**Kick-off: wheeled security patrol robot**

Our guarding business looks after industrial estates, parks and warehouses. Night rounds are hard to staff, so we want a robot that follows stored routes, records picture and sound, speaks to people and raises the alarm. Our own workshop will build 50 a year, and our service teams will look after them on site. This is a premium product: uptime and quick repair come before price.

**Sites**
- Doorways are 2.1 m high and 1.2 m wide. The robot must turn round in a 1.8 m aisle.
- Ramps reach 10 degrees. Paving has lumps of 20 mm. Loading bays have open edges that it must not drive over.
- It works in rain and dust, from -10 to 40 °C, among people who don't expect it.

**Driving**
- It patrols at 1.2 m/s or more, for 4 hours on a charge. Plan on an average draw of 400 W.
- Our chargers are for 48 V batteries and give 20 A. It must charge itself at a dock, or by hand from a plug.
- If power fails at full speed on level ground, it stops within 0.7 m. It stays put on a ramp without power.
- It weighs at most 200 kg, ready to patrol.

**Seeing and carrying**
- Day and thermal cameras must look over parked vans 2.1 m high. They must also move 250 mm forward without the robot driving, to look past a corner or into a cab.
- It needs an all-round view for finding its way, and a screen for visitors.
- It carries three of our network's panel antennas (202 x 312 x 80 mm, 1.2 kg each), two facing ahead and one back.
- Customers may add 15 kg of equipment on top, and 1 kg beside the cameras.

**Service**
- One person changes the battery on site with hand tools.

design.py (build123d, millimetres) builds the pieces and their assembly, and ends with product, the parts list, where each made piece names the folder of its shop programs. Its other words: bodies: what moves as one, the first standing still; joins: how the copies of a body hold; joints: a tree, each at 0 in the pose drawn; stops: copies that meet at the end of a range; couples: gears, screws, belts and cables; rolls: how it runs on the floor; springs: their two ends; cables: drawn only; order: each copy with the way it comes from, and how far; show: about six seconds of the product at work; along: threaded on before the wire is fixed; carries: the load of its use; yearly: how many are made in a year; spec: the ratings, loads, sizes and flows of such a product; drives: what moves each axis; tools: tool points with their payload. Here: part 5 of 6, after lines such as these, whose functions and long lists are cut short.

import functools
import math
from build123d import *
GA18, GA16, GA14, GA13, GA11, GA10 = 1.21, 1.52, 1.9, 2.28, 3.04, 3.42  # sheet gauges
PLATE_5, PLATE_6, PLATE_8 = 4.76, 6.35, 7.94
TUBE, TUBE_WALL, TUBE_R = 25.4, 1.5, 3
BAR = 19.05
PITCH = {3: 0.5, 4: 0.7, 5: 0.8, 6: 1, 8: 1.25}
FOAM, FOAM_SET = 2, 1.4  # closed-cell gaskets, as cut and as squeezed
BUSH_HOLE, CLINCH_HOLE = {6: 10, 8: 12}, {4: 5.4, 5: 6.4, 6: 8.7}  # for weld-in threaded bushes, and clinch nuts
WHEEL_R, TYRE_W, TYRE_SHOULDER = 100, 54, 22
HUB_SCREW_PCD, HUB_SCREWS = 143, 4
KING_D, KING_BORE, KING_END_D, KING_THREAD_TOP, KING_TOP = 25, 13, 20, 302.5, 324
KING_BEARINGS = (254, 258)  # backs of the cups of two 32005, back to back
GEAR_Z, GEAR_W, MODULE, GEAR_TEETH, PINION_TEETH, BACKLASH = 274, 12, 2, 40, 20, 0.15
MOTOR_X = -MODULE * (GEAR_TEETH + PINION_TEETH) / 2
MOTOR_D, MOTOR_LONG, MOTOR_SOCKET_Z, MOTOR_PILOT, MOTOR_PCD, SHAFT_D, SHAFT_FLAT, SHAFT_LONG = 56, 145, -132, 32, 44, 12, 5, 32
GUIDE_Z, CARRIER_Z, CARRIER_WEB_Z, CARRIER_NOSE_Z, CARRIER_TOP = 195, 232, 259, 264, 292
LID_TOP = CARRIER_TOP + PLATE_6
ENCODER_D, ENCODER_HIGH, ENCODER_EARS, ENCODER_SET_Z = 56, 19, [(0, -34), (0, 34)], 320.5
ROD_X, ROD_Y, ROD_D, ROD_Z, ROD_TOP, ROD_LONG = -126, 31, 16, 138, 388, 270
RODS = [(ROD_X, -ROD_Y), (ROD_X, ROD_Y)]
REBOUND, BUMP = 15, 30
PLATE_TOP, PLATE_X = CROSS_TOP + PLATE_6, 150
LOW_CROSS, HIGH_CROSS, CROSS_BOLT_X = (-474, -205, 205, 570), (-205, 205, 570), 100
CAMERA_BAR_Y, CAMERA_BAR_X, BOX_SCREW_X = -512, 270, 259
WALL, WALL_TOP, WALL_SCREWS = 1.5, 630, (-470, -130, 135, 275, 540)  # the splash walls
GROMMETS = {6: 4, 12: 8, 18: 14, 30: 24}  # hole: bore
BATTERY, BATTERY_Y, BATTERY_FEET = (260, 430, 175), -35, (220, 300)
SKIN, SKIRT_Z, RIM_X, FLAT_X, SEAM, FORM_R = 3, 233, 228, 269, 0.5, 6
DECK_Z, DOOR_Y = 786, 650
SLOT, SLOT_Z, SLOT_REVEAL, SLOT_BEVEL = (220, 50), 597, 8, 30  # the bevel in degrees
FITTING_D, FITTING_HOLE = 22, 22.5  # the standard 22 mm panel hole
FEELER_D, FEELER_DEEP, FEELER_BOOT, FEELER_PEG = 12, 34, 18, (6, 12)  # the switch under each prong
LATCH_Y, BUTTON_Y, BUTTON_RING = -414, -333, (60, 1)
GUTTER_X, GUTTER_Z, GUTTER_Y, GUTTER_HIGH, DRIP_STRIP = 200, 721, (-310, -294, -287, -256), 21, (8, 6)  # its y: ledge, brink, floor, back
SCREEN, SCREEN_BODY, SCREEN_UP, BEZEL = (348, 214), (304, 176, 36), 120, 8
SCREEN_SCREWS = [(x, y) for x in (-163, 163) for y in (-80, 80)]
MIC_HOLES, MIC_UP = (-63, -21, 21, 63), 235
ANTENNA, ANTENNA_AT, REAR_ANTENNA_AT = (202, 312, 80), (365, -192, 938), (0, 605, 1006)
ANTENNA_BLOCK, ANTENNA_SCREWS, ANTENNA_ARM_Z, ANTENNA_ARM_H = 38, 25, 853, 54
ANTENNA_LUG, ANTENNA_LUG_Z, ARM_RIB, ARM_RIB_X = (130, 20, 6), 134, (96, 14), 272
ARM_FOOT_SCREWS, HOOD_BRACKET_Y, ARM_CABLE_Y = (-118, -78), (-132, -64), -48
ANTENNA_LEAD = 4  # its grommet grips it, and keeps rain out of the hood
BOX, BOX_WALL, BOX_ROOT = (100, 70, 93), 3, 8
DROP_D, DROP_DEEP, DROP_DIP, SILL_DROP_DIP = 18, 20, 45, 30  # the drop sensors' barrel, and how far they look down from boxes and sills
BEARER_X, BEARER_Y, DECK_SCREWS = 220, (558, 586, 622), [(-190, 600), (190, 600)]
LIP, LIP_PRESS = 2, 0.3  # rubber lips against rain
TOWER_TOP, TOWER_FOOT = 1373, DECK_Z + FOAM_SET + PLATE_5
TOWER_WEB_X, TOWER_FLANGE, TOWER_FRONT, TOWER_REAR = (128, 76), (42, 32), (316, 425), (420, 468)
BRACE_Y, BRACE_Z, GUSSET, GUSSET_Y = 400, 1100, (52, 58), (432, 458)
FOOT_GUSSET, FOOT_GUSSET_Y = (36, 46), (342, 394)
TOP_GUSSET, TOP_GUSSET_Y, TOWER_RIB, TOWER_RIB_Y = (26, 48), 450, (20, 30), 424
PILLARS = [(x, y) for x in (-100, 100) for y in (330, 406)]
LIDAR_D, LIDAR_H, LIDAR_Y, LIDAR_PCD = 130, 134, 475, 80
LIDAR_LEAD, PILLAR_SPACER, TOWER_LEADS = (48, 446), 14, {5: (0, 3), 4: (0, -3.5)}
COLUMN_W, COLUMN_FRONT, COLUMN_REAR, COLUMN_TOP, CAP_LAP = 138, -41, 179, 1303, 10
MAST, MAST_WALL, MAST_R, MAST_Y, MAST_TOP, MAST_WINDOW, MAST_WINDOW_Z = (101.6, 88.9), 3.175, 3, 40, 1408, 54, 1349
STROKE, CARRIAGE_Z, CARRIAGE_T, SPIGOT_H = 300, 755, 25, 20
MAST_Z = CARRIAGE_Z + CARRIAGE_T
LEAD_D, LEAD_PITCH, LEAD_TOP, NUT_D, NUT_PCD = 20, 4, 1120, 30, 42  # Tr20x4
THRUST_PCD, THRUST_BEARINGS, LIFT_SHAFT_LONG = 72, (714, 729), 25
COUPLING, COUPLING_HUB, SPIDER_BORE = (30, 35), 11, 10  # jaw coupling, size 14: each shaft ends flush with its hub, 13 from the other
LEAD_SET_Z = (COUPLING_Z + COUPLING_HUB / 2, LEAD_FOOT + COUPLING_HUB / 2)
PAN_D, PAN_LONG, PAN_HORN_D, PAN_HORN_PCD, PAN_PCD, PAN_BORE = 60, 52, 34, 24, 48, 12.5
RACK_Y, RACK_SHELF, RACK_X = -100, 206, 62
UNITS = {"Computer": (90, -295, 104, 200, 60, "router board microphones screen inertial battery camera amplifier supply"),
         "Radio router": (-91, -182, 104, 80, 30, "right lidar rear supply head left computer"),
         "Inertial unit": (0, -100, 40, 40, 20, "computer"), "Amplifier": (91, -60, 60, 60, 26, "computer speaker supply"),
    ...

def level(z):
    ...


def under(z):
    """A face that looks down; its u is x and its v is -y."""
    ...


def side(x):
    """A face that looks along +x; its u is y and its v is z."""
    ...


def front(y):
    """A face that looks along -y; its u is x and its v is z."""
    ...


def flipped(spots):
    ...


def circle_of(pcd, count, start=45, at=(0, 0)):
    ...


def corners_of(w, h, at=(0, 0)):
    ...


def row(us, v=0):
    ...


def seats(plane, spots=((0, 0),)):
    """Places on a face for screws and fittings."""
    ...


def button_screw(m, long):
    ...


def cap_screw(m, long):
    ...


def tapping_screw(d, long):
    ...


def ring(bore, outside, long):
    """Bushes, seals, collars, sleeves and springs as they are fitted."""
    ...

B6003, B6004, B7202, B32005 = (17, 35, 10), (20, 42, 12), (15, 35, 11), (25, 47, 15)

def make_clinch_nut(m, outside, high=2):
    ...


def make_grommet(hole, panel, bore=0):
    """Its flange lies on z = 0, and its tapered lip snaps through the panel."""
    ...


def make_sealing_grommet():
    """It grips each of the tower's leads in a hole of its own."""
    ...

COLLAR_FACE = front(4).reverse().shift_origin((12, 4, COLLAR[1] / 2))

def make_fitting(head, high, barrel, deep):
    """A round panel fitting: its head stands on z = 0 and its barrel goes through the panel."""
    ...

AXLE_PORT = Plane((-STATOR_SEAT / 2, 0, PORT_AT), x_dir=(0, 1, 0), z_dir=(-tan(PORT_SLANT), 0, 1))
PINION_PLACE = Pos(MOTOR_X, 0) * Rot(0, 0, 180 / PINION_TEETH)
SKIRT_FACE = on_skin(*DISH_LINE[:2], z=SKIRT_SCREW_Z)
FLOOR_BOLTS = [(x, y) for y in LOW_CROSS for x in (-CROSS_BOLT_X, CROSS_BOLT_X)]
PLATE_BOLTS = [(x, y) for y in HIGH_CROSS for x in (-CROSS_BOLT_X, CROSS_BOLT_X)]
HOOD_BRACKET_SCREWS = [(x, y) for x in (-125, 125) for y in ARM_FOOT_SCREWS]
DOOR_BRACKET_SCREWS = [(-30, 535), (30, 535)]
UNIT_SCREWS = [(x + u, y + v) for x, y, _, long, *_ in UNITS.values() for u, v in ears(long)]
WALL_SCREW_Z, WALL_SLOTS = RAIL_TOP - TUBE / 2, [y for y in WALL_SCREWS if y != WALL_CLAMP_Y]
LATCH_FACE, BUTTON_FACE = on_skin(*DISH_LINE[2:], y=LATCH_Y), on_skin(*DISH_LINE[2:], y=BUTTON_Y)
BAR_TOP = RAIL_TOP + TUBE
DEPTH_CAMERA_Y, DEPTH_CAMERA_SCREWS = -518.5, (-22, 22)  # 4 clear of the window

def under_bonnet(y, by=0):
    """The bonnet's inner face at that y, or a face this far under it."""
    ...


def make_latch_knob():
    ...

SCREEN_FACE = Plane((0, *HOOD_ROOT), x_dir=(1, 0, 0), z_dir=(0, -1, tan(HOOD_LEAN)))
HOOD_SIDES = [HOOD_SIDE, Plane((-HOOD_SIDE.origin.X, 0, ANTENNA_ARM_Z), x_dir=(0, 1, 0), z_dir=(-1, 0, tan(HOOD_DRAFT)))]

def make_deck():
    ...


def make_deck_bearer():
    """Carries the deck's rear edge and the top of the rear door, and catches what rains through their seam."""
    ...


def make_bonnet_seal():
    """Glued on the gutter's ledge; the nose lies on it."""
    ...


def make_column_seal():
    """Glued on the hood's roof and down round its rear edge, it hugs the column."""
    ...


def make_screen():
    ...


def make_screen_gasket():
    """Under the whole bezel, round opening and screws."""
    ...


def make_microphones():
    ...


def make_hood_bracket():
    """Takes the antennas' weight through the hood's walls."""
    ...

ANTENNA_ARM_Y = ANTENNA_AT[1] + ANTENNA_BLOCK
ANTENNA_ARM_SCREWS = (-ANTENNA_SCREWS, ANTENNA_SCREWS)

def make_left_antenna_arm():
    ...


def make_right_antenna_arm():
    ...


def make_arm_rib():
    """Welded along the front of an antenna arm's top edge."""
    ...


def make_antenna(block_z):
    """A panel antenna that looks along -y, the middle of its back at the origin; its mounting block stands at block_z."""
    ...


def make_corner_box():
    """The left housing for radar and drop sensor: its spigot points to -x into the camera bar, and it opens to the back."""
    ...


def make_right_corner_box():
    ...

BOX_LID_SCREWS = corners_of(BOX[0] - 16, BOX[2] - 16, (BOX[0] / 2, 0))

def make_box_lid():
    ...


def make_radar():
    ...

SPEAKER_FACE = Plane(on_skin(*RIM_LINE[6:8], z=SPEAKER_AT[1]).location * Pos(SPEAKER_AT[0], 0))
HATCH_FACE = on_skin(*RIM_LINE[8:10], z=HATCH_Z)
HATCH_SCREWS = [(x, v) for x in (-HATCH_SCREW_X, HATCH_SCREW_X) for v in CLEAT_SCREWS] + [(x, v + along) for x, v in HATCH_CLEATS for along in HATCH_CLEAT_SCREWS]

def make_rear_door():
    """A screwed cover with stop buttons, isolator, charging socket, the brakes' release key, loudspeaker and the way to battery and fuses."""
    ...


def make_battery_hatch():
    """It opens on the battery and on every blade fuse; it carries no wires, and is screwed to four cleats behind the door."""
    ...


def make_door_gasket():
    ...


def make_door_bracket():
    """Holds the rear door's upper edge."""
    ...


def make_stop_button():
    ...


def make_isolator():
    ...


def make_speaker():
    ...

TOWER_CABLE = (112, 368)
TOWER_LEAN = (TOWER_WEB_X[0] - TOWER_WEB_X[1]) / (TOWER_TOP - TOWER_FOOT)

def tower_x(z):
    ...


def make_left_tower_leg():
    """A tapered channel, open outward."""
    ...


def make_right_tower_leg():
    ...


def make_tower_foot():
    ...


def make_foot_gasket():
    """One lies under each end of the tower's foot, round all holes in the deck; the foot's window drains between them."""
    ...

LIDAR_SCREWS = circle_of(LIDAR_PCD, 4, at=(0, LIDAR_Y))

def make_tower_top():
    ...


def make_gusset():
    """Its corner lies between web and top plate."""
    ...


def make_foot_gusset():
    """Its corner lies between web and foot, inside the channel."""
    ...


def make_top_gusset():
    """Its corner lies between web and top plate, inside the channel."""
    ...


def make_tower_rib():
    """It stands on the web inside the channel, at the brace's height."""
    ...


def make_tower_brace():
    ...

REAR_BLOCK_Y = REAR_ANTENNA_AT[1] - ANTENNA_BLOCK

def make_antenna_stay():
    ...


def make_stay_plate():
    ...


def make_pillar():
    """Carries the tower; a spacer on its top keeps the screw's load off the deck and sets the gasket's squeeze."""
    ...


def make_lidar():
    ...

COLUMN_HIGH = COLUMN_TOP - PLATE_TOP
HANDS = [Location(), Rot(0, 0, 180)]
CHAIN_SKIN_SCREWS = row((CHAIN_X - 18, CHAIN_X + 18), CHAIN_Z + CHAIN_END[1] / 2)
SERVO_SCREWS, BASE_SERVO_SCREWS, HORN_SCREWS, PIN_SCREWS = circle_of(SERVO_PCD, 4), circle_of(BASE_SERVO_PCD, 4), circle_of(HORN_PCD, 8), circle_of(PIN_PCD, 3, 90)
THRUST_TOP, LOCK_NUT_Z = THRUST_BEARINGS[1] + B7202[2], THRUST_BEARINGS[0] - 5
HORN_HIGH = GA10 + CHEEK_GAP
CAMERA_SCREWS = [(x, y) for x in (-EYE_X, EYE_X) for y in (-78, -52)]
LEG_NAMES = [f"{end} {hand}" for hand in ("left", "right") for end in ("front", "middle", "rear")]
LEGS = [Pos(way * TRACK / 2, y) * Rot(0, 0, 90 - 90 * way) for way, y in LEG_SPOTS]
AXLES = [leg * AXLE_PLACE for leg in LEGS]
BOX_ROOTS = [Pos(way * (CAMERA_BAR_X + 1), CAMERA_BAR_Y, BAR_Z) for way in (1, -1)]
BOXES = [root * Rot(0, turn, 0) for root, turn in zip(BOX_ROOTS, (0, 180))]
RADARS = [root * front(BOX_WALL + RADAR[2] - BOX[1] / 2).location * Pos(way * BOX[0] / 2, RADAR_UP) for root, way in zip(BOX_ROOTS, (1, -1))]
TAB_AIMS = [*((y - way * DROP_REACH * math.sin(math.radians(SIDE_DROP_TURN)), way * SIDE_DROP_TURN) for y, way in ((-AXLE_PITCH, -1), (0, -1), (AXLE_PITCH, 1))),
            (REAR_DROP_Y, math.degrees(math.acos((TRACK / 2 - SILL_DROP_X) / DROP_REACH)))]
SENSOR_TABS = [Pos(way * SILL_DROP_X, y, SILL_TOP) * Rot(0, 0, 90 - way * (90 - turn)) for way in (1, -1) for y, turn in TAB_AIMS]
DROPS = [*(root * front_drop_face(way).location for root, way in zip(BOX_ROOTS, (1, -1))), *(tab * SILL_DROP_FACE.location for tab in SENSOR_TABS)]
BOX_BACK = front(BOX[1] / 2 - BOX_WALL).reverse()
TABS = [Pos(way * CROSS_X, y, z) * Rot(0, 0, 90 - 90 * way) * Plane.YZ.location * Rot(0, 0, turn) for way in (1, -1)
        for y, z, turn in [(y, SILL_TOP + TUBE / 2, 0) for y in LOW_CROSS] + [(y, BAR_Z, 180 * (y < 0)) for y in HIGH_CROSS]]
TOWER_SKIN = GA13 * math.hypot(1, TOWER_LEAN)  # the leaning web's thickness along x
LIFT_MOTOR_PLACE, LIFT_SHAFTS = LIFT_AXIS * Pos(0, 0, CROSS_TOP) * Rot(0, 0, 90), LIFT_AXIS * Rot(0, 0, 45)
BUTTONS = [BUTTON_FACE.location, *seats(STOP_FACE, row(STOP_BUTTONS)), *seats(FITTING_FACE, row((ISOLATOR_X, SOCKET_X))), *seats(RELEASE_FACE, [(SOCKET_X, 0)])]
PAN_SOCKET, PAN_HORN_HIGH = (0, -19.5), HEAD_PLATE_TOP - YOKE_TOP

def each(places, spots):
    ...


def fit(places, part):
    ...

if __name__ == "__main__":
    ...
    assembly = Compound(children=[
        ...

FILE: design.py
        *fit(seats(front(DEPTH_CAMERA_Y + GA11).reverse(), row(DEPTH_CAMERA_SCREWS, -SLOT_Z)), button_screw(4, 8)),  # Depth camera screw
        LATCH_FACE.location * make_latch_knob(),  # Bonnet knob
        BUTTONS[0] * ring(FITTING_HOLE, *BUTTON_RING),  # Button ring
        BUTTONS[0] * Pos(0, 0, BUTTON_RING[1]) * make_fitting(32, 3, FITTING_D, 30),  # Power button
        BOX_ROOTS[0] * make_corner_box(),  # Corner box
        BOX_ROOTS[1] * make_right_corner_box(),  # Right corner box
        *fit(each(BOXES, [BOX_BACK.location]), make_box_lid()),  # Box lid

        *fit(RADARS, make_radar()),  # Corner radar
        *fit(each(BOXES, seats(BOX_BACK.offset(BOX_WALL), BOX_LID_SCREWS)), tapping_screw(2.9, 9.5)),  # Small tapping screw
        *fit(seats(level(BAR_TOP), row((BOX_SCREW_X, -BOX_SCREW_X), CAMERA_BAR_Y)), tapping_screw(4.2, 16)),  # Box screw
        make_deck(),  # Deck
        make_deck_bearer(),  # Deck bearer
        *fit(seats(level(DECK_Z), DECK_SCREWS), button_screw(5, 8)),  # Deck screw
        under_bonnet(sum(GUTTER_Y[:2]) / 2, LIP).location * make_bonnet_seal(),  # Bonnet seal
        make_column_seal(),  # Column seal
        SCREEN_FACE.location * make_screen_gasket(),  # Screen gasket
        SCREEN_FACE.location * Pos(0, SCREEN_UP, FOAM_SET) * make_screen(),  # Screen
        *fit(seats(SCREEN_FACE.offset(-SKIN).reverse(), [(x, -SCREEN_UP - y) for x, y in SCREEN_SCREWS]), button_screw(4, 10)),  # Screen screw
        SCREEN_FACE.offset(-SKIN - 5).location * Pos(0, MIC_UP) * make_microphones(),  # Microphones
        make_hood_bracket(),  # Hood bracket
        make_door_bracket(),  # Door bracket
        *fit(seats(level(PLATE_TOP + PLATE_5), HOOD_BRACKET_SCREWS), button_screw(6, 12)),  # Hood bracket screw
        *fit(seats(level(PLATE_TOP + GA11), DOOR_BRACKET_SCREWS), button_screw(6, 10)),  # Door bracket screw
        *fit([place for face in HOOD_SIDES for place in seats(face.offset(-SKIN - PLATE_5).reverse(), row(ARM_FOOT_SCREWS))]
             + seats(LATCH_FACE.offset(-SKIN - GA16).reverse()), make_clinch_nut(6, 11, 4)),  # Bracket nut
        make_left_antenna_arm(),  # Left antenna arm
        make_right_antenna_arm(),  # Right antenna arm
        *fit([Pos(way * ARM_RIB_X, ANTENNA_ARM_Y, ANTENNA_ARM_Z + ANTENNA_ARM_H / 2) for way in (1, -1)], make_arm_rib()),  # Arm rib
        *fit([face.location * Pos(ARM_CABLE_Y, 0) for face in HOOD_SIDES], make_grommet(10, SKIN, bore=ANTENNA_LEAD)),  # Antenna grommet
        *fit([place for face in HOOD_SIDES for place in seats(face.offset(PLATE_6), row(ARM_FOOT_SCREWS))], button_screw(6, 20)),  # Arm foot screw
        *fit(seats(front(ANTENNA_ARM_Y + PLATE_6).reverse(), row([way * ANTENNA_AT[0] + u for way in (1, -1) for u in ANTENNA_ARM_SCREWS], -ANTENNA_ARM_Z))
             + seats(front(REAR_BLOCK_Y - PLATE_5), row(ANTENNA_ARM_SCREWS, BRACE_Z)), button_screw(6, 16)),  # Antenna screw
        *fit([Pos(way * ANTENNA_AT[0], *ANTENNA_AT[1:]) for way in (1, -1)], make_antenna(ANTENNA_ARM_Z - ANTENNA_AT[2])),  # Front antenna
        Pos(*REAR_ANTENNA_AT) * Rot(0, 0, 180) * make_antenna(BRACE_Z - REAR_ANTENNA_AT[2]),  # Rear antenna
        make_rear_door(),  # Rear door
        HATCH_FACE.location * make_door_gasket(),  # Door gasket
        HATCH_FACE.offset(FOAM_SET).location * make_battery_hatch(),  # Battery hatch
        *fit(seats(HATCH_FACE.offset(FOAM_SET + SKIN), HATCH_SCREWS), button_screw(4, 20)),  # Battery hatch screw
        *fit(BUTTONS[1:3], make_stop_button()),  # Stop button
        BUTTONS[3] * make_isolator(),  # Isolator
        BUTTONS[4] * make_fitting(44, 16, FITTING_D, 30),  # Charging socket
        BUTTONS[5] * make_fitting(30, 10, FITTING_D, 40),  # Release key
        SPEAKER_FACE.offset(-SKIN).reverse().location * make_speaker(),  # Loudspeaker

        *fit(seats(level(PLATE_TOP), PILLARS), make_pillar()),  # Pillar
        *fit(seats(level(DECK_Z - SKIN), PILLARS), ring(8.4, PILLAR_SPACER, SKIN + FOAM_SET)),  # Pillar spacer
        *fit([Pos(0, TOWER_CABLE[1]) * hand for hand in HANDS], make_foot_gasket()),  # Foot gasket
        make_tower_foot(),  # Tower foot
        Pos(*TOWER_CABLE, TOWER_FOOT) * make_sealing_grommet(),  # Tower grommet
        *fit(seats(level(TOWER_FOOT), PILLARS), cap_screw(8, 20)),  # Tower screw
        make_left_tower_leg(),  # Left tower leg
        make_right_tower_leg(),  # Right tower leg
        make_tower_top(),  # Tower top
        *fit([Pos(0, y, TOWER_TOP) * hand * Pos(TOWER_WEB_X[1], 0) for hand in HANDS for y in GUSSET_Y], make_gusset()),  # Gusset
        *fit([Pos(0, y, TOWER_FOOT) * hand * Pos(TOWER_WEB_X[0] + TOWER_SKIN, 0) for hand in HANDS for y in FOOT_GUSSET_Y], make_foot_gusset()),  # Foot gusset
        *fit([Pos(0, TOP_GUSSET_Y, TOWER_TOP) * hand * Pos(TOWER_WEB_X[1] + TOWER_SKIN, 0) for hand in HANDS], make_top_gusset()),  # Top gusset
        *fit([Pos(0, TOWER_RIB_Y, BRACE_Z) * hand * Pos(tower_x(BRACE_Z) + TOWER_SKIN, 0) * Rot(0, -math.degrees(math.atan(TOWER_LEAN)), 0) for hand in HANDS], make_tower_rib()),  # Tower rib
        Pos(0, BRACE_Y, BRACE_Z) * make_tower_brace(),  # Tower brace
        Pos(0, BRACE_Y + BAR / 2, BRACE_Z) * make_antenna_stay(),  # Antenna stay
        front(REAR_BLOCK_Y).location * Pos(0, BRACE_Z) * make_stay_plate(),  # Stay plate
        Pos(0, LIDAR_Y, TOWER_TOP + PLATE_5) * make_lidar(),  # Lidar
        *fit(seats(under(TOWER_TOP), flipped(LIDAR_SCREWS)), button_screw(6, 12)),  # Lidar screw
    ])


# ================================================================ product
def made(name, material, finish, **more):
    return name, {"folder": name.lower().replace(" ", "_"), "material": material, "finish": finish, **more}


def standard(name, size, finish="zinc steel", **more):
    return name, {"bought": size, "finish": finish, **more}


def bought(name, what, material, finish, grams, **more):
    return name, {"bought": what, "material": material, "finish": finish, "grams": grams, **more}


def tapped(plane, spots, m, depth, pitch=None, male=False):
    """The threads of a bought unit."""
    return [{"male": male, "d": m, "pitch": pitch or PITCH[m], "from": tuple(plane.from_local_coords((u, v, 0))), "to": tuple(plane.from_local_coords((u, v, -depth)))} for u, v in spots]


ORIGIN = [(0, 0)]
STEEL, ALU, ALU_SHEET, SHAFT_STEEL = "mild steel S235", "aluminium 6061-T6", "aluminium 5052-H32", "steel C45"
BLACK, DARK, GREY, WHITE, NAVY = "#1c1c1e paint", "#38383a paint", "#8a949b paint", "#f2f2f2 plastic", "#23264f plastic"
WHITE_PAINT, NAVY_PAINT, AMBER, BLACK_PLASTIC, BLACK_STEEL = "#f2f2f2 paint", "#23264f paint", "#e8862e plastic", "#222224 plastic", "blackened steel"
HUB_MOTOR = "hub motor kit 48 V 250 W, 7 N m: stator with Hall board and 4096-pulse encoder, and magnet ring"
BRAKE = "spring-applied friction brake 24 V, 8 N m on two faces, 82 x 24 with its counter-plate"
STEERING_MOTOR = "planetary servo gear motor 56 mm, 24 V 60 W, 100 to 1, 30 rpm, 10 N m, IP65, with keyed shaft and CAN driver"
LIFT_MOTOR = "planetary servo gear motor 56 mm, 48 V 100 W, 10 to 1, 300 rpm, 2.5 N m, with a shaft of 12 x 25 and CAN driver"
ENCODER, DAMPER = "hollow-shaft absolute safety encoder 56 mm, bore 20, 14 bit, two channels", "hydraulic damper 20 x 94, stroke 60"
BASE_SERVO = "servo joint 80 mm, 48 V 150 W, strain wave 100 to 1, 40 N m rated and 82 N m peak, with brake, absolute encoder and CAN driver"
NECK_SERVO = "servo joint 68 mm, 48 V 100 W, strain wave 100 to 1, 24 N m rated and 54 N m peak, with brake, absolute encoder and CAN driver"
PAN_SERVO = "hollow servo joint 60 mm, 48 V 30 W, strain wave 100 to 1, 5 N m, with absolute encoder and CAN driver"
KING_BEARING, THRUST_BEARING = "tapered roller bearing 32005, 25 x 47 x 15", "angular contact ball bearing 7202 B-2RS, 15 x 35 x 11"
LEAD_SET, IDLER = "lead screw Tr20x4 with machined end and bronze flange nut", "flanged ball bearing F6801-2RS, 12 x 21 x 5"
BARREL, SMALL_BARREL = tapped(level(0), ORIGIN, FITTING_D, 16, 1, male=True), tapped(level(0), ORIGIN, DROP_D, 18, 1, male=True)
MOTOR_THREADS, HORN_THREADS = tapped(level(0), circle_of(MOTOR_PCD, 4), 5, 10), tapped(level(HORN_HIGH), HORN_SCREWS, 4, 10)


def antenna_threads(block_z):
    return tapped(front(ANTENNA_BLOCK).reverse(), row(ANTENNA_ARM_SCREWS, -block_z), 6, 14)


PIECES = dict([
    *(made(name, STEEL, BLACK) for name in ("Sill", "Rail", "Cross tube", "Camera bar", "Leg post", "Panel tab", "Tray lug", "Sensor tab", "Catch stub", "Bonnet arm", "Gutter post", "Gutter", "Wheel arm")),
    *(made(name, STEEL, DARK) for name in ("Bumper bar", "Bumper arm")),
    *(made(name, ALU_SHEET, GREY) for name in ("Tower foot", "Left tower leg", "Right tower leg", "Tower top", "Gusset", "Foot gusset", "Top gusset", "Tower rib", "Stay plate")),
    *(made(name, ALU, GREY) for name in ("Tower brace", "Antenna stay")),
    made("Chin", ALU_SHEET, NAVY_PAINT), *(made(name, ALU_SHEET, BLACK) for name in ("Leg bracket", "Rod keeper", "Prong plate")), made("Prong", "rubber EPDM", "black rubber"),
    *(made(name, SHAFT_STEEL, BLACK_STEEL) for name in ("Axle", "Kingpin", "Steering gear", "Steering pinion")),
    *(made(name, "stainless steel 303", "stainless steel") for name in ("Short idler pin", "Long idler pin", "Axle collar")),
    *(made(name, ALU, "#1c1c1e anodised aluminium") for name in ("Hub", "Hub cover", "Carrier", "Carrier lid", "Joint spacer")),
    *(made(name, ALU, "#38383a anodised aluminium") for name in ("Mast", "Column cap")),
    *(made(name, ALU, "aluminium") for name in ("Mast plate", "Thrust housing", "Carriage", "Column post", "Pillar", "Drawer stud")),
    *(made(name, ALU_SHEET, "aluminium") for name in ("Floor", "Tray", "Drawer", "Nose bracket", "Hood bracket", "Door bracket", "Camera rack", "Deck bearer", "Drawer stop", "Head plate", "Bumper shim")),
    *(made(name, ALU_SHEET, "#2c2c2e paint") for name in ("Lower link", "Knee link", "Upper link", "Yoke")),
    *(made(name, ALU_SHEET, "#454547 paint") for name in ("Column skin", "Rear column skin", "Column hatch")),
    *(made(name, ALU_SHEET, WHITE_PAINT) for name in ("Left antenna arm", "Right antenna arm", "Arm rib")),
    *(made(name, "ASA", NAVY) for name in ("Left shell", "Right shell", "Head base", "Head back")),
    *(made(name, "ASA", WHITE) for name in ("Left panel", "Right panel", "Pod", "Rear pod", "Pod cleat", "Hatch cleat", "Nose", "Drip strip", "Window frame", "Deck", "Rear door", "Battery hatch", "Head cover")),
    *(made(name, "PETG", AMBER) for name in ("Ear", "Eye bezel", "Side bezel")), made("Port bezel", "ASA", AMBER),
    *(made(name, "PA12", "#333335 plastic") for name in ("Corner box", "Right corner box")), made("Box lid", "ASA", "#333335 plastic"),
    made("Nose window", "acrylic", "#18181a plastic"), made("Bumper apron", "ASA", "#38383a plastic"), made("Splash wall", "PP", BLACK_PLASTIC),
    *(made(name, "foam", "black rubber") for name in ("Foot gasket", "Hatch gasket", "Base gasket", "Back gasket", "Screen gasket", "Door gasket")),
    *(made(name, "acetal (POM)", BLACK_PLASTIC) for name in ("Drawer guide", "Drawer catch", "Mast wiper")),
    made("Rebound stop", "rubber NR", "black rubber"), made("Bump stop", "TPU", "black rubber"),
    *(made(name, "rubber EPDM", "black rubber") for name in ("Mast seal", "Mast plug", "Column seal", "Bonnet seal")),
    made("Coil spring", "spring steel", BLACK), made("Control board", "FR4", "green"),

    standard("Floor screw", "ISO7380 M6x12"), standard("Plate screw", "ISO4762 M6x20"), standard("Bumper bolt", "ISO7380 M8x16", BLACK_STEEL), standard("Clinch nut", "CLINCH M5"),
    standard("Hub screw", "ISO7380 M4x12", BLACK_STEEL), standard("Axle nut", "ISO10511 M16x1.5", BLACK_STEEL), standard("Arm screw", "ISO7380 M6x20", BLACK_STEEL),
    standard("Stop pin", "ISO2338 6x16"), standard("Lid screw", "ISO4762 M5x16"), standard("Motor screw", "ISO4762 M5x14"), standard("Pinion screw", "ISO4026 M5x5"),
    standard("Encoder screw", "ISO7380 M4x8"), standard("Rod screw", "ISO7380 M8x16", BLACK_STEEL), standard("Damper screw", "ISO4762 M5x20"),
    standard("Leg dowel", "ISO2338 6x12"), standard("Leg screw", "ISO10642 M8x20", BLACK_STEEL), standard("Weld nut", "ISO4032 M8", "steel"),
    standard("Collar screw", "ISO4762 M5x14"), standard("Encoder set screw", "ISO4026 M3x3"), standard("Drive screw", "ISO7380 M4x8"), standard("Guide screw", "ISO4762 M5x16"),
    standard("Battery screw", "ISO7380 M6x12"), standard("Tray screw", "ISO7380 M5x10"), standard("Fan screw", "ISO7380 M4x35"), standard("Unit screw", "ISO7380 M4x6"),
    *(standard(name, "CLINCH M4") for name in ("Tray nut", "Post nut", "Hatch nut", "Head plate nut")), standard("Bracket nut", "CLINCH M6"), standard("Standoff", "STANDOFF M3x12"),
    standard("Switch target", "ISO4762 M5x6"), standard("Base servo screw", "ISO10642 M4x10", BLACK_STEEL), standard("Idler screw", "ISO7380 M3x6", BLACK_STEEL),
    standard("Deck screw", "ISO7380 M5x8", WHITE_PAINT), standard("Hood bracket screw", "ISO7380 M6x12"), standard("Arm foot screw", "ISO7380 M6x20", "stainless steel"),
    standard("Board screw", "ISO7380 M3x6"), standard("Housing screw", "ISO4762 M6x16"), standard("Lead set screw", "ISO4026 M4x10"), standard("Nut screw", "ISO4762 M5x55"),
    standard("Mast screw", "ISO7380 M5x12"), standard("Foot screw", "ISO4762 M8x16"), standard("Switch screw", "ISO4762 M3x20"), standard("Column screw", "ISO7380 M4x10", BLACK_STEEL),
    standard("Cap screw", "ISO10642 M8x16", BLACK_STEEL), standard("Wiper screw", "ISO7380 M4x14"), standard("Servo screw", "ISO10642 M3x10", BLACK_STEEL),
    standard("Horn screw", "ISO7380 M4x12", BLACK_STEEL), standard("Long horn screw", "ISO7380 M4x20", BLACK_STEEL), standard("Head screw", "TAPPING 2.9x16"),
    standard("Small tapping screw", "TAPPING 2.9x9.5", BLACK_STEEL), standard("Camera screw", "ISO7380 M3x6"), standard("Panel screw", "ISO7380 M5x12", WHITE_PAINT),
    standard("Pod screw", "ISO7380 M4x14", "stainless steel"), standard("Prong screw", "ISO7380 M4x8"), standard("Cover screw", "ISO7380 M5x10", BLACK_STEEL),
    standard("Nose bracket screw", "TAPPING 4.2x13"), standard("Depth camera screw", "ISO7380 M4x8"), standard("Box screw", "TAPPING 4.2x16", BLACK_STEEL),
    standard("Screen screw", "ISO7380 M4x10"), standard("Door bracket screw", "ISO7380 M6x10"), standard("Antenna screw", "ISO7380 M6x16", "stainless steel"),
    standard("Tower screw", "ISO4762 M8x20", "stainless steel"), standard("Lidar screw", "ISO7380 M6x12", BLACK_STEEL),
    standard("Clip screw", "ISO7380 M4x8", BLACK_STEEL), standard("Stop screw", "ISO4762 M5x20"), standard("Lock screw", "ISO4762 M5x10"), standard("Socket screw", "ISO7380 M5x10"),
    standard("Wall screw", "TAPPING 4.2x13"), standard("Fan nut", "ISO10511 M4"), standard("Chain screw", "ISO7380 M4x10"), standard("Hatch screw", "ISO7380 M4x8", BLACK_STEEL),
    standard("Horn dowel", "ISO2338 6x16", BLACK_STEEL), standard("Head plate screw", "ISO7380 M4x10", BLACK_STEEL), standard("Server screw", "ISO7380 M4x5"),
    standard("Rack screw", "ISO7380 M3x5"), standard("Feeler nut", "ISO4035 M12x1"), standard("Nose screw", "ISO4762 M5x10", BLACK_STEEL),
    standard("Catch screw", "ISO4762 M6x65"), standard("Stud screw", "ISO7380 M6x25"), standard("Long panel screw", "ISO7380 M5x16", WHITE_PAINT),
    standard("Battery hatch screw", "ISO7380 M4x20", "stainless steel"),
    *(standard(f"{name} bearing {race}", f"BEARING {size}", "steel") for name, size in (("Hub", 6003), ("Cover", 6004)) for race in ("inner", "outer")),

    bought("Stator", HUB_MOTOR, "electrical steel and copper", "copper", 1150), bought("Magnet ring", HUB_MOTOR, "steel and NdFeB", "steel", 460),
    bought("Brake body", BRAKE, "steel", "steel", 705), bought("Brake disc", BRAKE, "steel", "steel", 42),
    bought("Kingpin bearing inner", KING_BEARING, "steel", "steel", 74), bought("Kingpin bearing outer", KING_BEARING, "steel", "steel", 36),
    bought("Thrust bearing inner", THRUST_BEARING, "steel", "steel", 17), bought("Thrust bearing outer", THRUST_BEARING, "steel", "steel", 28),
    bought("Kingpin spacer", "ground spacer ring 25.1 x 30 x 4, matched to its bearings", "steel", "steel", 7),
    bought("Thrust spacer", "ground spacer ring 15.1 x 20 x 4, matched to its bearings", "steel", "steel", 4),
    bought("Tyre", "solid rubber tyre 200 x 54 for a 152 mm hub", "rubber NR", "black rubber", 680),
    bought("Hub seal", "shaft seal 28 x 38 x 7", "rubber NBR", "black rubber", 8), bought("Kingpin seal", "shaft seal 30 x 47 x 7", "rubber NBR", "black rubber", 13),
    bought("Axle bush", "sealing cable bush 7 x 10.5 x 6", "silicone", "black rubber", 0.4), bought("Kingpin bush", "slit cable bush 7 x 13.6 x 10", "rubber EPDM", "black rubber", 1),
    bought("Port bush", "cable bush 7 x 8.8 x 10", "silicone", "black rubber", 0.3), bought("Lead clip", "cushioned P-clip for a lead of 7", "stainless steel and rubber", "black rubber", 3),
    bought("Key", "parallel key DIN 6885 A 8 x 7 x 20", "steel C45", "steel", 8),
    bought("Kingpin nut", "bearing lock nut KM5, M25x1.5, self-locking", "steel", "steel", 30, threads=tapped(level(7), ORIGIN, KING_D, 7, 1.5)),
    bought("Lead lock nut", "bearing lock nut KM2, M15x1, self-locking", "steel", "steel", 10, threads=tapped(level(5), ORIGIN, B7202[0], 5, 1)),
    bought("Coupling", "jaw coupling 30 x 35, bores 12, 7.5 N m", "aluminium and TPU", "aluminium", 50, threads=tapped(side(COUPLING[0] / 2), [(0, z) for z in LEAD_SET_Z], 4, 9)),
    bought("Steering motor", STEERING_MOTOR, "steel and aluminium", BLACK, 1350, threads=MOTOR_THREADS), bought("Steering shaft", STEERING_MOTOR, "steel", "steel", 35),
    bought("Lift motor", LIFT_MOTOR, "steel and aluminium", BLACK, 1350, threads=MOTOR_THREADS), bought("Lift shaft", LIFT_MOTOR, "steel", "steel", 35),
    bought("Encoder", ENCODER, "aluminium", BLACK, 70),
    bought("Encoder hub", ENCODER, "aluminium", "aluminium", 13, threads=tapped(side(13.3), [(0, ENCODER_SET_Z)], 3, 3.3)),
    bought("Rod bush", "wrapped PTFE-lined plain bush ISO 3547, 16 x 18 x 15", "bronze and PTFE", "bronze", 6), bought("Rod wiper", "rod wiper 16 x 22 x 4", "rubber NBR", "black rubber", 2),
    bought("Leg rod", f"hard-chromed shaft 16 f7 x {ROD_LONG}, one end tapped M8", "steel", "chrome", round(1.55 * ROD_LONG), threads=tapped(level(ROD_LONG), ORIGIN, 8, 20)),
    bought("Lift rod", f"linear guide shaft 16 h6 x {COLUMN_HIGH:.0f}, hardened, ends tapped M8", "steel", "chrome", round(1.55 * COLUMN_HIGH),
           threads=tapped(under(0), ORIGIN, 8, 20) + tapped(level(COLUMN_HIGH), ORIGIN, 8, 20)),
    bought("Damper", DAMPER, "steel", BLACK_STEEL, 140), bought("Damper rod", DAMPER, "steel", "chrome", 50, threads=tapped(level(ROD_TOP), ORIGIN, 5, 12)),
    bought("Leg drive", "sealed brushless servo drive 48 V 15 A, IP67, with brake output, CAN, a second safe encoder input, and two channels each of safe stop, safe speed, safe direction and safe cam",
           "aluminium", BLACK, 230),
    bought("Drop sensor", "laser distance switch M18, 12 V, range 1.5 m, with jump detection", "plastic", BLACK_PLASTIC, 25, threads=SMALL_BARREL),
    bought("Charging contact", "insulated charging contact M18, 48 V 25 A", "brass and PA6", "brass", 35, threads=SMALL_BARREL),
    bought("Feeler switch", "wobble-stick switch M12, 12 V, 2 NC", "brass and rubber", "black rubber", 35, threads=tapped(level(0), ORIGIN, FEELER_D, 30, 1, male=True)),
    *(bought(name, f"weld-in threaded bush M{m}, {BUSH_HOLE[m]} x {TUBE}", "steel", BLACK, grams, threads=tapped(level(TUBE), ORIGIN, m, TUBE))
      for name, m, grams in (("Cross bush", 6, 11), ("Sill bush", 8, 14))),
    *(bought(f"{name} grommet", f"rubber grommet for a {hole} mm hole, {hole} x {GROMMETS[hole]}", "rubber EPDM", "black rubber", grams)
      for name, hole, grams in (("Bar", 6, 0.2), ("Floor", 12, 0.6), ("Plate", 18, 1.5), ("Tray", 30, 2.5), ("Column", 30, 2.5))),
    bought("Antenna grommet", f"sealing rubber grommet for a 10 mm hole and a lead of {ANTENNA_LEAD}", "rubber EPDM", "black rubber", 0.8),
    bought("Tower grommet", "sealing rubber grommet for an 18 mm hole and two leads", "rubber EPDM", "black rubber", 2.5),
    *(bought(f"{name} grommet", "thin-walled rubber grommet for a 12 mm hole, 12 x 10", "rubber EPDM", "black rubber", 0.5) for name in ("Yoke", "Radar")),
    bought("Sensor nut", "sensor nut M18x1", "PA6", BLACK_PLASTIC, 2, threads=tapped(level(4), ORIGIN, 18, 4, 1)),
    bought("Panel nut", "panel nut M22x1", "PA6", BLACK_PLASTIC, 2, threads=tapped(level(4), ORIGIN, FITTING_D, 4, 1)),
    bought("Panel collar", "flanged collar 5.3 x 8 x 6.2, flange 22", "stainless steel", WHITE_PAINT, 4),
    bought("Wall collar", "flanged collar 4.3 x 6 x 1.8, flange 14", "stainless steel", "stainless steel", 1.3),
    bought("Button ring", "blank legend ring 60 mm for a 22 mm button", "plastic", WHITE, 3),
    bought("Pillar spacer", "spacer sleeve 8.4 x 14 x 4.4", "stainless steel", "stainless steel", 3.4),
    bought("Safety edge", "safety contact edge 32 x 20, two channels", "rubber EPDM", "#38383a rubber", 420),
    bought("Tube plug", "tube plug 31.75 square", "LDPE", "#38383a plastic", 6),
    bought("Battery", "lithium iron phosphate battery 48 V 40 Ah with two handles, a 200 W heater fed only from the charger, and management with protection, shunt, thermistors and CAN",
           "cells in a steel case", "#2a4f7c paint", 20200,
           threads=tapped(under(0), corners_of(*BATTERY_FEET), 6, 12)),
    bought("Battery socket", "floating blind-mate battery connector 48 V 120 A with four signal contacts", "PA6 and copper", BLACK_PLASTIC, 180),
    bought("Fan", "axial fan 120 x 120 x 25, 12 V 2.4 W, with guard and filter mat", "plastic", BLACK_PLASTIC, 160),
    bought("Computer", "fanless navigation computer 12 V 60 W with an isolated CAN port", "aluminium", DARK, 1700),
    bought("Radio router", "radio router 12 V 12 W with three antenna ports, and an Ethernet switch whose ports give 12 V, fused at 2 A", "steel", GREY, 380),
    bought("Inertial unit", "inertial measuring unit 5 V", "aluminium", "#c0281e paint", 50),
    bought("Amplifier", "audio amplifier 12 V 20 W", "aluminium", BLACK, 110),
    bought("Converter 24 V", "DC converter 48 V to 24 V, 40 A", "aluminium", "aluminium", 1100),
    bought("Converter 12 V", "DC converter 48 V to 12 V, 20 A", "aluminium", "aluminium", 280),
    bought("Bus bar", "distribution block 100 A with 48 V, 24 V, negative, brake release, stop, ahead and CAN rails, and a 58 V blade fuse for each outlet: 2 A for the pan servo, 15 A for the neck",
           "PBT and copper", BLACK_PLASTIC, 300),
    bought("Contactor", "DC contactor 100 A with precharge and mirror contact, coil 12 V", "plastic and copper", BLACK_PLASTIC, 400),
    bought("Main fuse", "fuse block 58 V with a main fuse of 80 A and a charging fuse of 25 A", "plastic and copper", BLACK_PLASTIC, 110),
    bought("Auxiliary fuse", "fuse holder with blade fuse 58 V 7.5 A", "plastic and copper", BLACK_PLASTIC, 30),
    bought("Safety relay", "configurable safety controller 12 V, 24 two-channel inputs, instant and delayed outputs", "plastic", "#e8c21e plastic", 380),
    bought("Sonar unit", "safety evaluation unit 12 V for six ultrasonic sensors, with a two-channel output for each side and CAN", "plastic", "#e8c21e plastic", 130),
    bought("Charge relay", "DC relay 58 V 30 A, normally closed, coil 12 V", "plastic and copper", BLACK_PLASTIC, 70),
    bought("Charge diodes", "ideal-diode module 80 V 30 A with two inputs", "aluminium", "aluminium", 90),
    bought("Branch fuses", "fuse block 12 V with seven blade fuses and a negative bar", "plastic and copper", BLACK_PLASTIC, 90),
    bought("Release battery", "standby pack 24 V 1.5 Ah, nickel metal hydride, with fuse and trickle charger 12 V", "cells in a plastic case", BLACK_PLASTIC, 560),
    bought("Release key", "key switch 22 mm, 24 V 6 A, 1 NO and 2 NC", "plastic and brass", BLACK_PLASTIC, 60, threads=BARREL),
    bought("Lead screw", LEAD_SET, "steel", "steel", 820, threads=tapped(level(THRUST_BEARINGS[0] + 1), ORIGIN, B7202[0], 7, 1, male=True)),
    bought("Lead nut", LEAD_SET, "bronze", "bronze", 250, threads=tapped(level(0), circle_of(NUT_PCD, 4), 5, 10)),
    bought("Lift sleeve", "sintered bronze bush 16 x 22 x 25", "bronze", "bronze", 30),
    bought("Stop collar", "slit clamp collar 16 x 34 x 13", "steel", BLACK_STEEL, 62, threads=tapped(COLLAR_FACE.offset(-4.75), ORIGIN, 5, 11)),
    bought("Limit switch", "inductive limit switch 12 V, NPN, range 4 mm", "plastic", "#e8c21e plastic", 20),
    bought("Fixed chain end", "fixed end bracket of the energy chain, with strain relief", "PA6", BLACK_PLASTIC, 10, threads=tapped(front(COLUMN_FRONT + GA16), CHAIN_SKIN_SCREWS, 4, 10)),
    bought("Moving chain end", "moving end bracket of the energy chain, with strain relief", "PA6", BLACK_PLASTIC, 5),
    bought("Base servo", BASE_SERVO, "aluminium and steel", BLACK, 1050, threads=tapped(level(0), BASE_SERVO_SCREWS, 4, 8)),
    bought("Base horn", BASE_SERVO, "steel", BLACK_STEEL, 110, threads=HORN_THREADS),
    bought("Neck servo", NECK_SERVO, "aluminium and steel", BLACK, 760, threads=tapped(level(0), SERVO_SCREWS, 3, 8)),
    bought("Neck horn", NECK_SERVO, "steel", BLACK_STEEL, 110, threads=HORN_THREADS),
    bought("Pan servo", PAN_SERVO, "aluminium and steel", BLACK, 420, threads=tapped(level(0), circle_of(PAN_PCD, 4), 3, 8)),
    bought("Pan horn", PAN_SERVO, "steel", BLACK_STEEL, 70, threads=tapped(level(PAN_HORN_HIGH), circle_of(PAN_HORN_PCD, 4), 4, 10)),
    bought("Idler bearing outer", IDLER, "steel", "steel", 4), bought("Idler bearing inner", IDLER, "steel", "steel", 2),
    bought("Slip ring", "capsule slip ring 12.5 mm, 24 ways with Ethernet", "plastic", BLACK_PLASTIC, 15),
    bought("Video server", "four-channel video encoder 12 V 6 W with Ethernet and three lamp outputs", "aluminium", "aluminium", 170),
    bought("Warning lamp", "LED warning module 12 V 1 W", "plastic", "white plastic", 6),
    bought("Eye glass", "camera window 66 x 56 x 2, coated glass", "glass", "#3c3c3e glass", 18), bought("Thermal window", "germanium window 66 x 56 x 2, coated", "germanium", "#3c3c3e glass", 39),
    bought("Spot lamp", "sealed LED spot lamp 12 V 3 W", "aluminium and glass", BLACK, 45), bought("Side camera", "sealed wide-angle camera 12 V", "plastic and glass", BLACK_PLASTIC, 40),
    *(bought(name, what, "aluminium and glass", BLACK, grams, threads=tapped(under(RACK_SHELF), [(0, -y) for _, y in CAMERA_SCREWS[:2]], 3, 6))
      for name, what, grams in (("Zoom camera", "colour zoom block camera 12 V", 260), ("Thermal camera", "thermal camera core 12 V", 150))),
    bought("Marker lamp", "LED marker lamp 190 x 36, 12 V 2 W", "PC", "#dcdcdc plastic", 30), bought("Ultrasonic sensor", "ultrasonic range sensor 22 mm, 5 V", "plastic", WHITE, 15, threads=BARREL),
    bought("Depth camera", "stereo depth camera 5 V", "aluminium and glass", BLACK, 160, threads=tapped(under(0), row(DEPTH_CAMERA_SCREWS), 4, 8)),
    bought("Bonnet knob", "knurled thumb screw M6 x 10 with sealing washer", "stainless steel", "stainless steel", 25, threads=tapped(level(0), ORIGIN, 6, 10, male=True)),
    bought("Power button", "push button 22 mm, 12 V", "stainless steel", DARK, 35, threads=BARREL), bought("Corner radar", "safety radar 12 V with two-channel output, field 110 degrees by 4 m", "plastic", GREY, 70),
    bought("Screen", "panel-mount touch screen 14 inch, 12 V 15 W", "glass and aluminium", "#343436 paint", 1900, threads=tapped(under(0), SCREEN_SCREWS, 4, 6.5)),
    bought("Microphones", "four-microphone array 5 V", "plastic", BLACK_PLASTIC, 12),
    bought("Front antenna", "panel antenna 312 x 202 x 80 with bracket", "ASA and aluminium", WHITE, 1200, threads=antenna_threads(ANTENNA_ARM_Z - ANTENNA_AT[2])),
    bought("Rear antenna", "panel antenna 312 x 202 x 80 with bracket", "ASA and aluminium", WHITE, 1200, threads=antenna_threads(BRACE_Z - REAR_ANTENNA_AT[2])),
    bought("Stop button", "emergency stop button 22 mm, 2 NC", "plastic", "#c0281e plastic", 60, threads=BARREL),
    bought("Isolator", "battery isolator switch 48 V 100 A", "plastic and copper", "#c0281e plastic", 150, threads=BARREL),
    bought("Charging socket", "charging socket 48 V 30 A with cap and two pilot contacts, which the plug opens", "plastic and brass", BLACK_PLASTIC, 60, threads=BARREL),
    bought("Loudspeaker", "weatherproof loudspeaker 100 mm, 4 ohm 20 W", "plastic and steel", BLACK_PLASTIC, 300),
    bought("Lidar", "360 degree lidar 130 mm, 12 V 15 W", "aluminium and PC", "#1a1a1c plastic", 1600, threads=tapped(under(0), circle_of(LIDAR_PCD, 4), 6, 10)),
])


def one(name, k=0):
    return f"{name}-{k + 1}"


def some(name, count, k=0):
    """The k-th batch of so many copies."""
    return [one(name, k * count + i) for i in range(count)]


def pick(name, *numbers):
    return [f"{name}-{n}" for n in numbers]


def bearing(name, k=0):
    return [one(f"{name} bearing inner", k), one(f"{name} bearing outer", k)]


UP, DOWN, AHEAD, BEHIND, LEFT, RIGHT = (Vector(v) for v in ((0, 0, 1), (0, 0, -1), (0, -1, 0), (0, 1, 0), (1, 0, 0), (-1, 0, 0)))


def toward(place, way=UP):
    """A direction of that place's frame."""
    return (place * Pos(way)).position - place.position


def spot(place, *xyz):
    return tuple((place * Pos(*xyz)).position)


def put(what, way=None, travel=40):
    what = [what] if isinstance(what, str) else what
    return {"put": what} if way is None else {"put": what, "from": tuple(way), "travel": travel}


def put_by(what, *moves):
    return {"put": [what] if isinstance(what, str) else what, "path": [tuple(move) for move in moves]}


def group(name, *steps):
    return {"group": name, "steps": list(steps)}


BODIES, JOINS, JOINTS, COUPLES, DRIVES, SPRINGS, STOPS, ORDER = {"frame": []}, [], [], [], [], [], [], []


def join(how, a, *others):
    JOINS.extend([a, b, how] for b in others)


# The screws of legs, lift, neck and tower are set with medium thread locker. Axle nuts take 80 N m, kingpin nuts 40 and the lead screw's nut 10, each on a solid stack.
# Shaft seals are drawn as they sit, without their squeeze

# ---------------------------------------------------------------- frame, welded with fillets (MIG), then powder-coated
for hand in (0, 1):
    join("weld", one("Sill", hand), *some("Cross tube", 4), *some("Leg post", 3, hand))
    join("weld", one("Rail", hand), *pick("Cross tube", 5, 6, 7), "Camera bar-1", *some("Leg post", 3, hand), one("Gutter post", hand))
    JOINS.extend([tab, tube, "weld"] for tab, tube in zip(some("Panel tab", 7, hand), some("Cross tube", 7)))
for k, leg in enumerate(LEGS):
    join("weld", one("Leg post", k), *some("Weld nut", 4, k), one("Tray lug", k))
    join("press", one("Leg post", k), *some("Post nut", 2, k))
    ORDER.append(group(f"post {k + 1}", put(one("Leg post", k)), put([*some("Weld nut", 4, k), *some("Post nut", 2, k), one("Tray lug", k)], toward(leg, RIGHT), 30)))
for hand in (0, 1):
    join("weld", one("Sill", hand), *some("Sill bush", 4, hand), *some("Sensor tab", len(TAB_AIMS), hand), one("Catch stub", hand))
    join("weld", one("Catch stub", hand), one("Cross bush", len(FLOOR_BOLTS + PLATE_BOLTS) + hand))
join("weld", "Gutter-1", *some("Gutter post", 2))
join("weld", "Camera bar-1", "Bonnet arm-1")
for k in range(len(LOW_CROSS + HIGH_CROSS)):
    join("weld", one("Cross tube", k), *some("Cross bush", 2, k))
TAB_NUTS, SOCKET_NUTS, LUG_NUTS, STOP_NUTS = (pick("Clinch nut", *range(*numbers)) for numbers in ((19, 33), (33, 35), (35, 39), (39, 41)))
join("press", "Floor-1", *some("Clinch nut", 14), *SOCKET_NUTS)
for panel, grommets in (("Floor-1", some("Floor grommet", 3)), ("Chin-1", pick("Floor grommet", 4, 5, 6, 7)), ("Tray-1", ["Tray grommet-1"]), ("Mast plate-1", ["Plate grommet-1"]),
                        ("Deck-1", some("Antenna grommet", 2)), ("Yoke-1", ["Yoke grommet-1"]), ("Tower foot-1", ["Tower grommet-1"]), ("Column skin-1", ["Column grommet-1"]),
                        ("Camera bar-1", some("Radar grommet", 2)), *((one("Bumper bar", end), [one("Bar grommet", end)]) for end in (0, 1))):
    join("snap", panel, *grommets)
join("press", "Tray-1", *some("Tray nut", len(UNIT_SCREWS)), *some("Standoff", 4))
join("press", "Door bracket-1", *pick("Clinch nut", 15, 16))
join("press", "Deck bearer-1", *pick("Clinch nut", 17, 18))
join("press", "Hood bracket-1", *some("Bracket nut", 4))
join("press", "Bonnet arm-1", "Bracket nut-5")
JOINS.extend([*pair, "press"] for pair in zip(some("Panel tab", len(TABS)) + pick("Tray lug", 4, 6, 1, 3) + some("Drawer stop", 2), TAB_NUTS + LUG_NUTS + STOP_NUTS))

ORDER += [put("Sill-1"), put(some("Cross tube", 4), UP), put("Sill-2", DOWN), *(put(f"@post {k + 1}", UP) for k in range(len(LEGS))), put(some("Rail", 2), UP),
          put([*pick("Cross tube", 5, 6, 7), "Camera bar-1"], UP), put(some("Panel tab", 7), LEFT), put(some("Panel tab", 7, 1), RIGHT),
          put([*some("Sensor tab", len(SENSOR_TABS)), *some("Catch stub", 2), *some("Gutter post", 2), "Bonnet arm-1"], UP), put("Gutter-1", UP), put("Bracket nut-5", -LATCH_FACE.z_dir, 10),
          put(TAB_NUTS[:7], RIGHT, 10), put(TAB_NUTS[7:], LEFT, 10), put(LUG_NUTS, DOWN, 10),
          put(some("Sill bush", 4), LEFT, 30), put(some("Sill bush", 4, 1), RIGHT, 30), put(some("Cross bush", 16), UP, 30), put(some("Radar grommet", 2), BEHIND, 10),
          *(put(one("Drop sensor", k), toward(DROPS[k]), DROP_DEEP + 1) for k in range(2, len(DROPS))),
          *(put_by(one("Sensor nut", k), toward(DROPS[k]) * -DROP_DEEP, UP * 40, LEFT * DROPS[k].position.X) for k in range(2, len(DROPS))),
          group("floor", put("Floor-1"), put(some("Clinch nut", 8) + SOCKET_NUTS, DOWN, 30), put(pick("Clinch nut", 9, 10, 11), -SKIRT_FACE.z_dir, 10), put(pick("Clinch nut", 12, 13, 14), AHEAD, 10),
                put(some("Floor grommet", 3), UP, 10)),
          put_by("@floor", UP * 35, BEHIND * 1200),
          group("chin", put("Chin-1"), put(some("Charging contact", 2), DOWN), put(pick("Sensor nut", len(DROPS) + 1, len(DROPS) + 2), UP, 25), put(pick("Floor grommet", 4, 5, 6), UP, 10), put("Floor grommet-7", AHEAD, 10)),
          put("@chin", DOWN), put(some("Floor screw", 6), UP, 15), put(pick("Floor screw", 7, 8), DOWN, 70)]

# ---------------------------------------------------------------- legs
for k, (name, leg) in enumerate(zip(LEG_NAMES, LEGS)):
    out = toward(leg, LEFT)
    mine = lambda *names: [one(n, k) for n in names]
    axle, stator, hub, cover, king, carrier, gear, bracket = mine("Axle", "Stator", "Hub", "Hub cover", "Kingpin", "Carrier", "Steering gear", "Leg bracket")
    BODIES[f"{name} carrier"] = [*mine("Carrier", "Carrier lid", "Kingpin seal", "Steering motor", "Encoder", "Damper"), *some("Kingpin bearing outer", 2, k),
                                 *some("Lid screw", 4, k), *some("Motor screw", 4, k), *some("Encoder screw", 2, k), *some("Rod bush", 4, k), *some("Rod wiper", 4, k)]
    BODIES[f"{name} knuckle"] = [*mine("Kingpin", "Wheel arm", "Key", "Steering gear", "Stop pin", "Kingpin nut", "Encoder hub", "Encoder set screw", "Axle", "Axle nut", "Axle collar", "Axle bush", "Port bush",
                                       "Lead clip", "Clip screw", "Kingpin spacer", "Kingpin bush", "Stator", "Brake body", "Hub bearing inner", "Cover bearing inner"),
                                 *some("Kingpin bearing inner", 2, k), *some("Arm screw", 4, k)]
    BODIES[f"{name} pinion"] = mine("Steering pinion", "Steering shaft", "Pinion screw")
    BODIES[f"{name} wheel"] = [*mine("Hub", "Hub cover", "Tyre", "Magnet ring", "Brake disc", "Hub seal", "Hub bearing outer", "Cover bearing outer"), *some("Hub screw", HUB_SCREWS, k)]
    join("press", axle, *mine("Stator", "Brake body", "Axle bush", "Port bush", "Hub bearing inner", "Cover bearing inner"))
    join("press", hub, *mine("Hub bearing outer"))
    join("glue", hub, *mine("Magnet ring", "Tyre"))
    join("press", cover, *mine("Cover bearing outer", "Hub seal"))
    join("press", king, *some("Kingpin bearing inner", 2, k), *mine("Kingpin bush"))
    join("press", gear, *mine("Stop pin"))
    join("press", carrier, *some("Kingpin bearing outer", 2, k), *mine("Kingpin seal"), *some("Rod bush", 4, k), *some("Rod wiper", 2, 2 * k))
    join("press", *mine("Carrier lid"), *some("Rod wiper", 2, 2 * k + 1))
    join("press", bracket, *some("Leg dowel", 2, k))
    JOINS.extend([*pair, "press"] for pair in (*zip(some("Rebound stop", 2, k), some("Leg rod", 2, k)), mine("Bump stop", "Damper rod")))
    JOINTS += [{"name": f"{name} suspension", "type": "slide", "on": "frame", "moves": f"{name} carrier", "at": spot(leg, ROD_X, 0, CARRIER_Z), "axis": UP, "range": [-REBOUND, BUMP]},
               {"name": f"{name} steering", "type": "hinge", "on": f"{name} carrier", "moves": f"{name} knuckle", "at": spot(leg, 0, 0, KING_BEARINGS[1]), "axis": UP, "range": [-90, 90]},
               {"name": f"{name} pinion", "type": "hinge", "on": f"{name} carrier", "moves": f"{name} pinion", "at": spot(leg, MOTOR_X, 0, LID_TOP), "axis": UP},
               {"name": f"{name} wheel", "type": "hinge", "on": f"{name} knuckle", "moves": f"{name} wheel", "at": spot(leg, 0, 0, WHEEL_R), "axis": LEFT}]
    COUPLES.append({"follows": f"{name} pinion", "drive": f"{name} steering", "ratio": -GEAR_TEETH / PINION_TEETH, "between": [one("Steering pinion", k), gear]})
    DRIVES += [{"joint": f"{name} steering", "by": mine("Steering motor", "Steering shaft"), "rated": 19, "peak": 38, "speed": 90},
               {"joint": f"{name} wheel", "by": mine("Stator", "Magnet ring"), "rated": 7, "peak": 20, "speed": 860, "brake": True}]
    STOPS += [{"joint": f"{name} suspension", "at": BUMP, "between": mine("Carrier lid", "Bump stop")},
              {"joint": f"{name} suspension", "at": -REBOUND, "between": [carrier, one("Rebound stop", 2 * k)]}]
    SPRINGS += [{"copy": spring, "from": [f"{name} carrier", spot(leg, x, y, LID_TOP)], "to": ["frame", spot(leg, x, y, ROD_TOP)]}
                for spring, (x, y) in zip(some("Coil spring", 2, k), RODS)]
    ORDER += [
        group(f"{name} cover", put(cover), put(bearing("Cover", k), out), put(mine("Hub seal"), -out)),
        group(f"{name} hub", put(hub), put(bearing("Hub", k), -out, 70), put(mine("Magnet ring"), -out, 50), put(mine("Tyre"), -out, 60)),
        group(f"{name} wheel", put(axle), put(mine("Brake body", "Brake disc"), out, 70), put(mine("Port bush"), toward(AXLES[k], AXLE_PORT.z_dir), 15), put(stator, out, 55),
              put(f"@{name} cover", -out, 50), put(f"@{name} hub", out, 70), put(some("Hub screw", HUB_SCREWS, k), -out, 15), put(mine("Axle bush"), -out, 15), put(mine("Axle collar"), -out, 55)),
        group(f"{name} gear", put(gear), put(mine("Stop pin"), DOWN, 15)),
        group(f"{name} lid", put(mine("Carrier lid")), put(some("Rod wiper", 2, 2 * k + 1), UP, 10), put(mine("Steering motor", "Steering shaft"), UP), put(some("Motor screw", 4, k), DOWN, 20),
              put(mine("Steering pinion"), DOWN, 30), put(mine("Pinion screw"), toward(leg * PINION_PLACE, LEFT), 12)),
        group(f"{name} bracket", put(bracket), put(some("Leg dowel", 2, k), -out, 12)),
        group(f"{name} rods", put(mine("Rod keeper")), put(some("Leg rod", 2, k), DOWN, 10), put(some("Rod screw", 2, k), UP, 20)),
        group(f"{name} leg", put(carrier), put(some("Rod bush", 2, 2 * k), DOWN, 25), put(some("Rod wiper", 2, 2 * k), DOWN, 10), put(some("Rod bush", 2, 2 * k + 1), UP, 20),
              put(bearing("Kingpin", 2 * k), DOWN), put(mine("Kingpin seal"), DOWN), put(mine("Kingpin spacer"), UP), put(bearing("Kingpin", 2 * k + 1), UP), put(king, DOWN, 100),
              put_by(mine("Key"), out * 6, UP * 55), put(f"@{name} gear", UP, 60), put(mine("Kingpin nut"), UP), put(mine("Damper", "Damper rod"), UP, 100),
              put(f"@{name} lid", UP, 130), put(some("Lid screw", 4, k), UP, 20), put(mine("Encoder", "Encoder hub"), UP, 30), put(mine("Encoder set screw"), out, 8),
              put(some("Encoder screw", 2, k), UP, 12), put(mine("Wheel arm"), DOWN, 15), put(some("Arm screw", 4, k), DOWN, 25),
              put(f"@{name} wheel", out, 110), put(mine("Axle nut"), -out, 35), put(mine("Lead clip"), -out, 12), put(mine("Clip screw"), -out, 10),
              put(mine("Kingpin bush"), UP, 15), put(mine("Bump stop"), UP, 65)),
        put(f"@{name} bracket", out, 120), put(some("Leg screw", 4, k), out, 60), put(f"@{name} leg", out, 140),
        *(put([one("Coil spring", 2 * k + i), one("Rebound stop", 2 * k + i)], toward(leg, way)) for i, way in enumerate((AHEAD, BEHIND))),
        put(f"@{name} rods", UP, ROD_LONG + 5), put(mine("Damper screw"), UP, 25), put(mine("Leg drive"), out, 25), put(some("Drive screw", 2, k), out, 10)]

# ---------------------------------------------------------------- battery and electronics
for k, way in enumerate((LEFT, RIGHT)):
    ORDER += [group(f"wall {k + 1}", put(one("Splash wall", k)), put(one("Fan", k), way), put(some("Fan screw", 4, k), -way), put(some("Fan nut", 4, k), way, 12)),
              put(f"@wall {k + 1}", -way), put(some("Wall collar", len(WALL_SLOTS), k), -way, 10), put(some("Wall screw", len(WALL_SCREWS), k), -way, 20),
              group(f"drawer stop {k + 1}", put(one("Drawer stop", k)), put(STOP_NUTS[k], AHEAD, 10))]
ORDER += [put([*some("Drawer guide", 2), *some("Drawer stud", 2), "Battery socket-1"], UP), put("@drawer stop 1", UP), put("@drawer stop 2", UP),
          put(some("Guide screw", 6) + some("Stop screw", 2) + some("Socket screw", 2) + some("Stud screw", 2), UP, 30),
          group("tray", put("Tray-1"), put(some("Tray nut", len(UNIT_SCREWS)) + some("Standoff", 4), DOWN, 15), put("Tray grommet-1", UP, 10),
                put([one(name) for name in UNITS], UP, 80), put(some("Unit screw", len(UNIT_SCREWS)), UP, 80), put("Control board-1", UP, 80), put(some("Board screw", 4), UP, 80)),
          put("@tray", BEHIND, 1100), put(some("Tray screw", 4), UP, 20)]

# ---------------------------------------------------------------- lift
BODIES["lift screw"] = ["Lead screw-1", "Lift shaft-1", "Coupling-1", "Thrust spacer-1", "Lead lock nut-1", *some("Lead set screw", 2), *some("Thrust bearing inner", 2)]
BODIES["mast"] = ["Mast-1", "Mast plug-1", "Carriage-1", "Switch target-1", "Lead nut-1", "Moving chain end-1", *some("Chain screw", 2), *some("Nut screw", 4), *some("Lift sleeve", 2), *some("Mast screw", 4)]
join("press", "Thrust housing-1", *some("Thrust bearing outer", 2))
join("press", "Lead screw-1", *some("Thrust bearing inner", 2))
join("press", "Carriage-1", *some("Lift sleeve", 2))
join("press", "Mast-1", "Mast plug-1")
join("press", "Rear column skin-1", *some("Hatch nut", 6))
join("glue", "Column cap-1", "Mast seal-1")
join("glue", "Rear column skin-1", "Hatch gasket-1")
JOINS.extend([collar, one("Lift rod", k % 2), "clamp"] for k, collar in enumerate(some("Stop collar", 4)))
SET_SCREW_WAY = toward(LIFT_SHAFTS, LEFT)
LOW_COLUMN_SCREWS = pick("Column screw", 4, 5, 9, 10)  # the others go in once the deck is on
JOINTS += [{"name": "lift", "type": "slide", "on": "frame", "moves": "mast", "at": (0, MAST_Y, MAST_Z), "axis": UP, "range": [0, STROKE]},
           {"name": "lift screw", "type": "hinge", "on": "frame", "moves": "lift screw", "at": (0, MAST_Y, THRUST_TOP), "axis": UP}]
COUPLES.append({"follows": "lift screw", "drive": "lift", "ratio": -360 / LEAD_PITCH, "between": ["Lead screw-1", "Lead nut-1"], "unit": True})
DRIVES.append({"joint": "lift", "by": ["Lift motor-1", "Lift shaft-1"], "rated": 1100, "peak": 2000, "speed": 20})
STOPS += [{"joint": "lift", "at": at, "between": ["Carriage-1", collar]} for at, collar in ((0, "Stop collar-1"), (STROKE, "Stop collar-3"))]
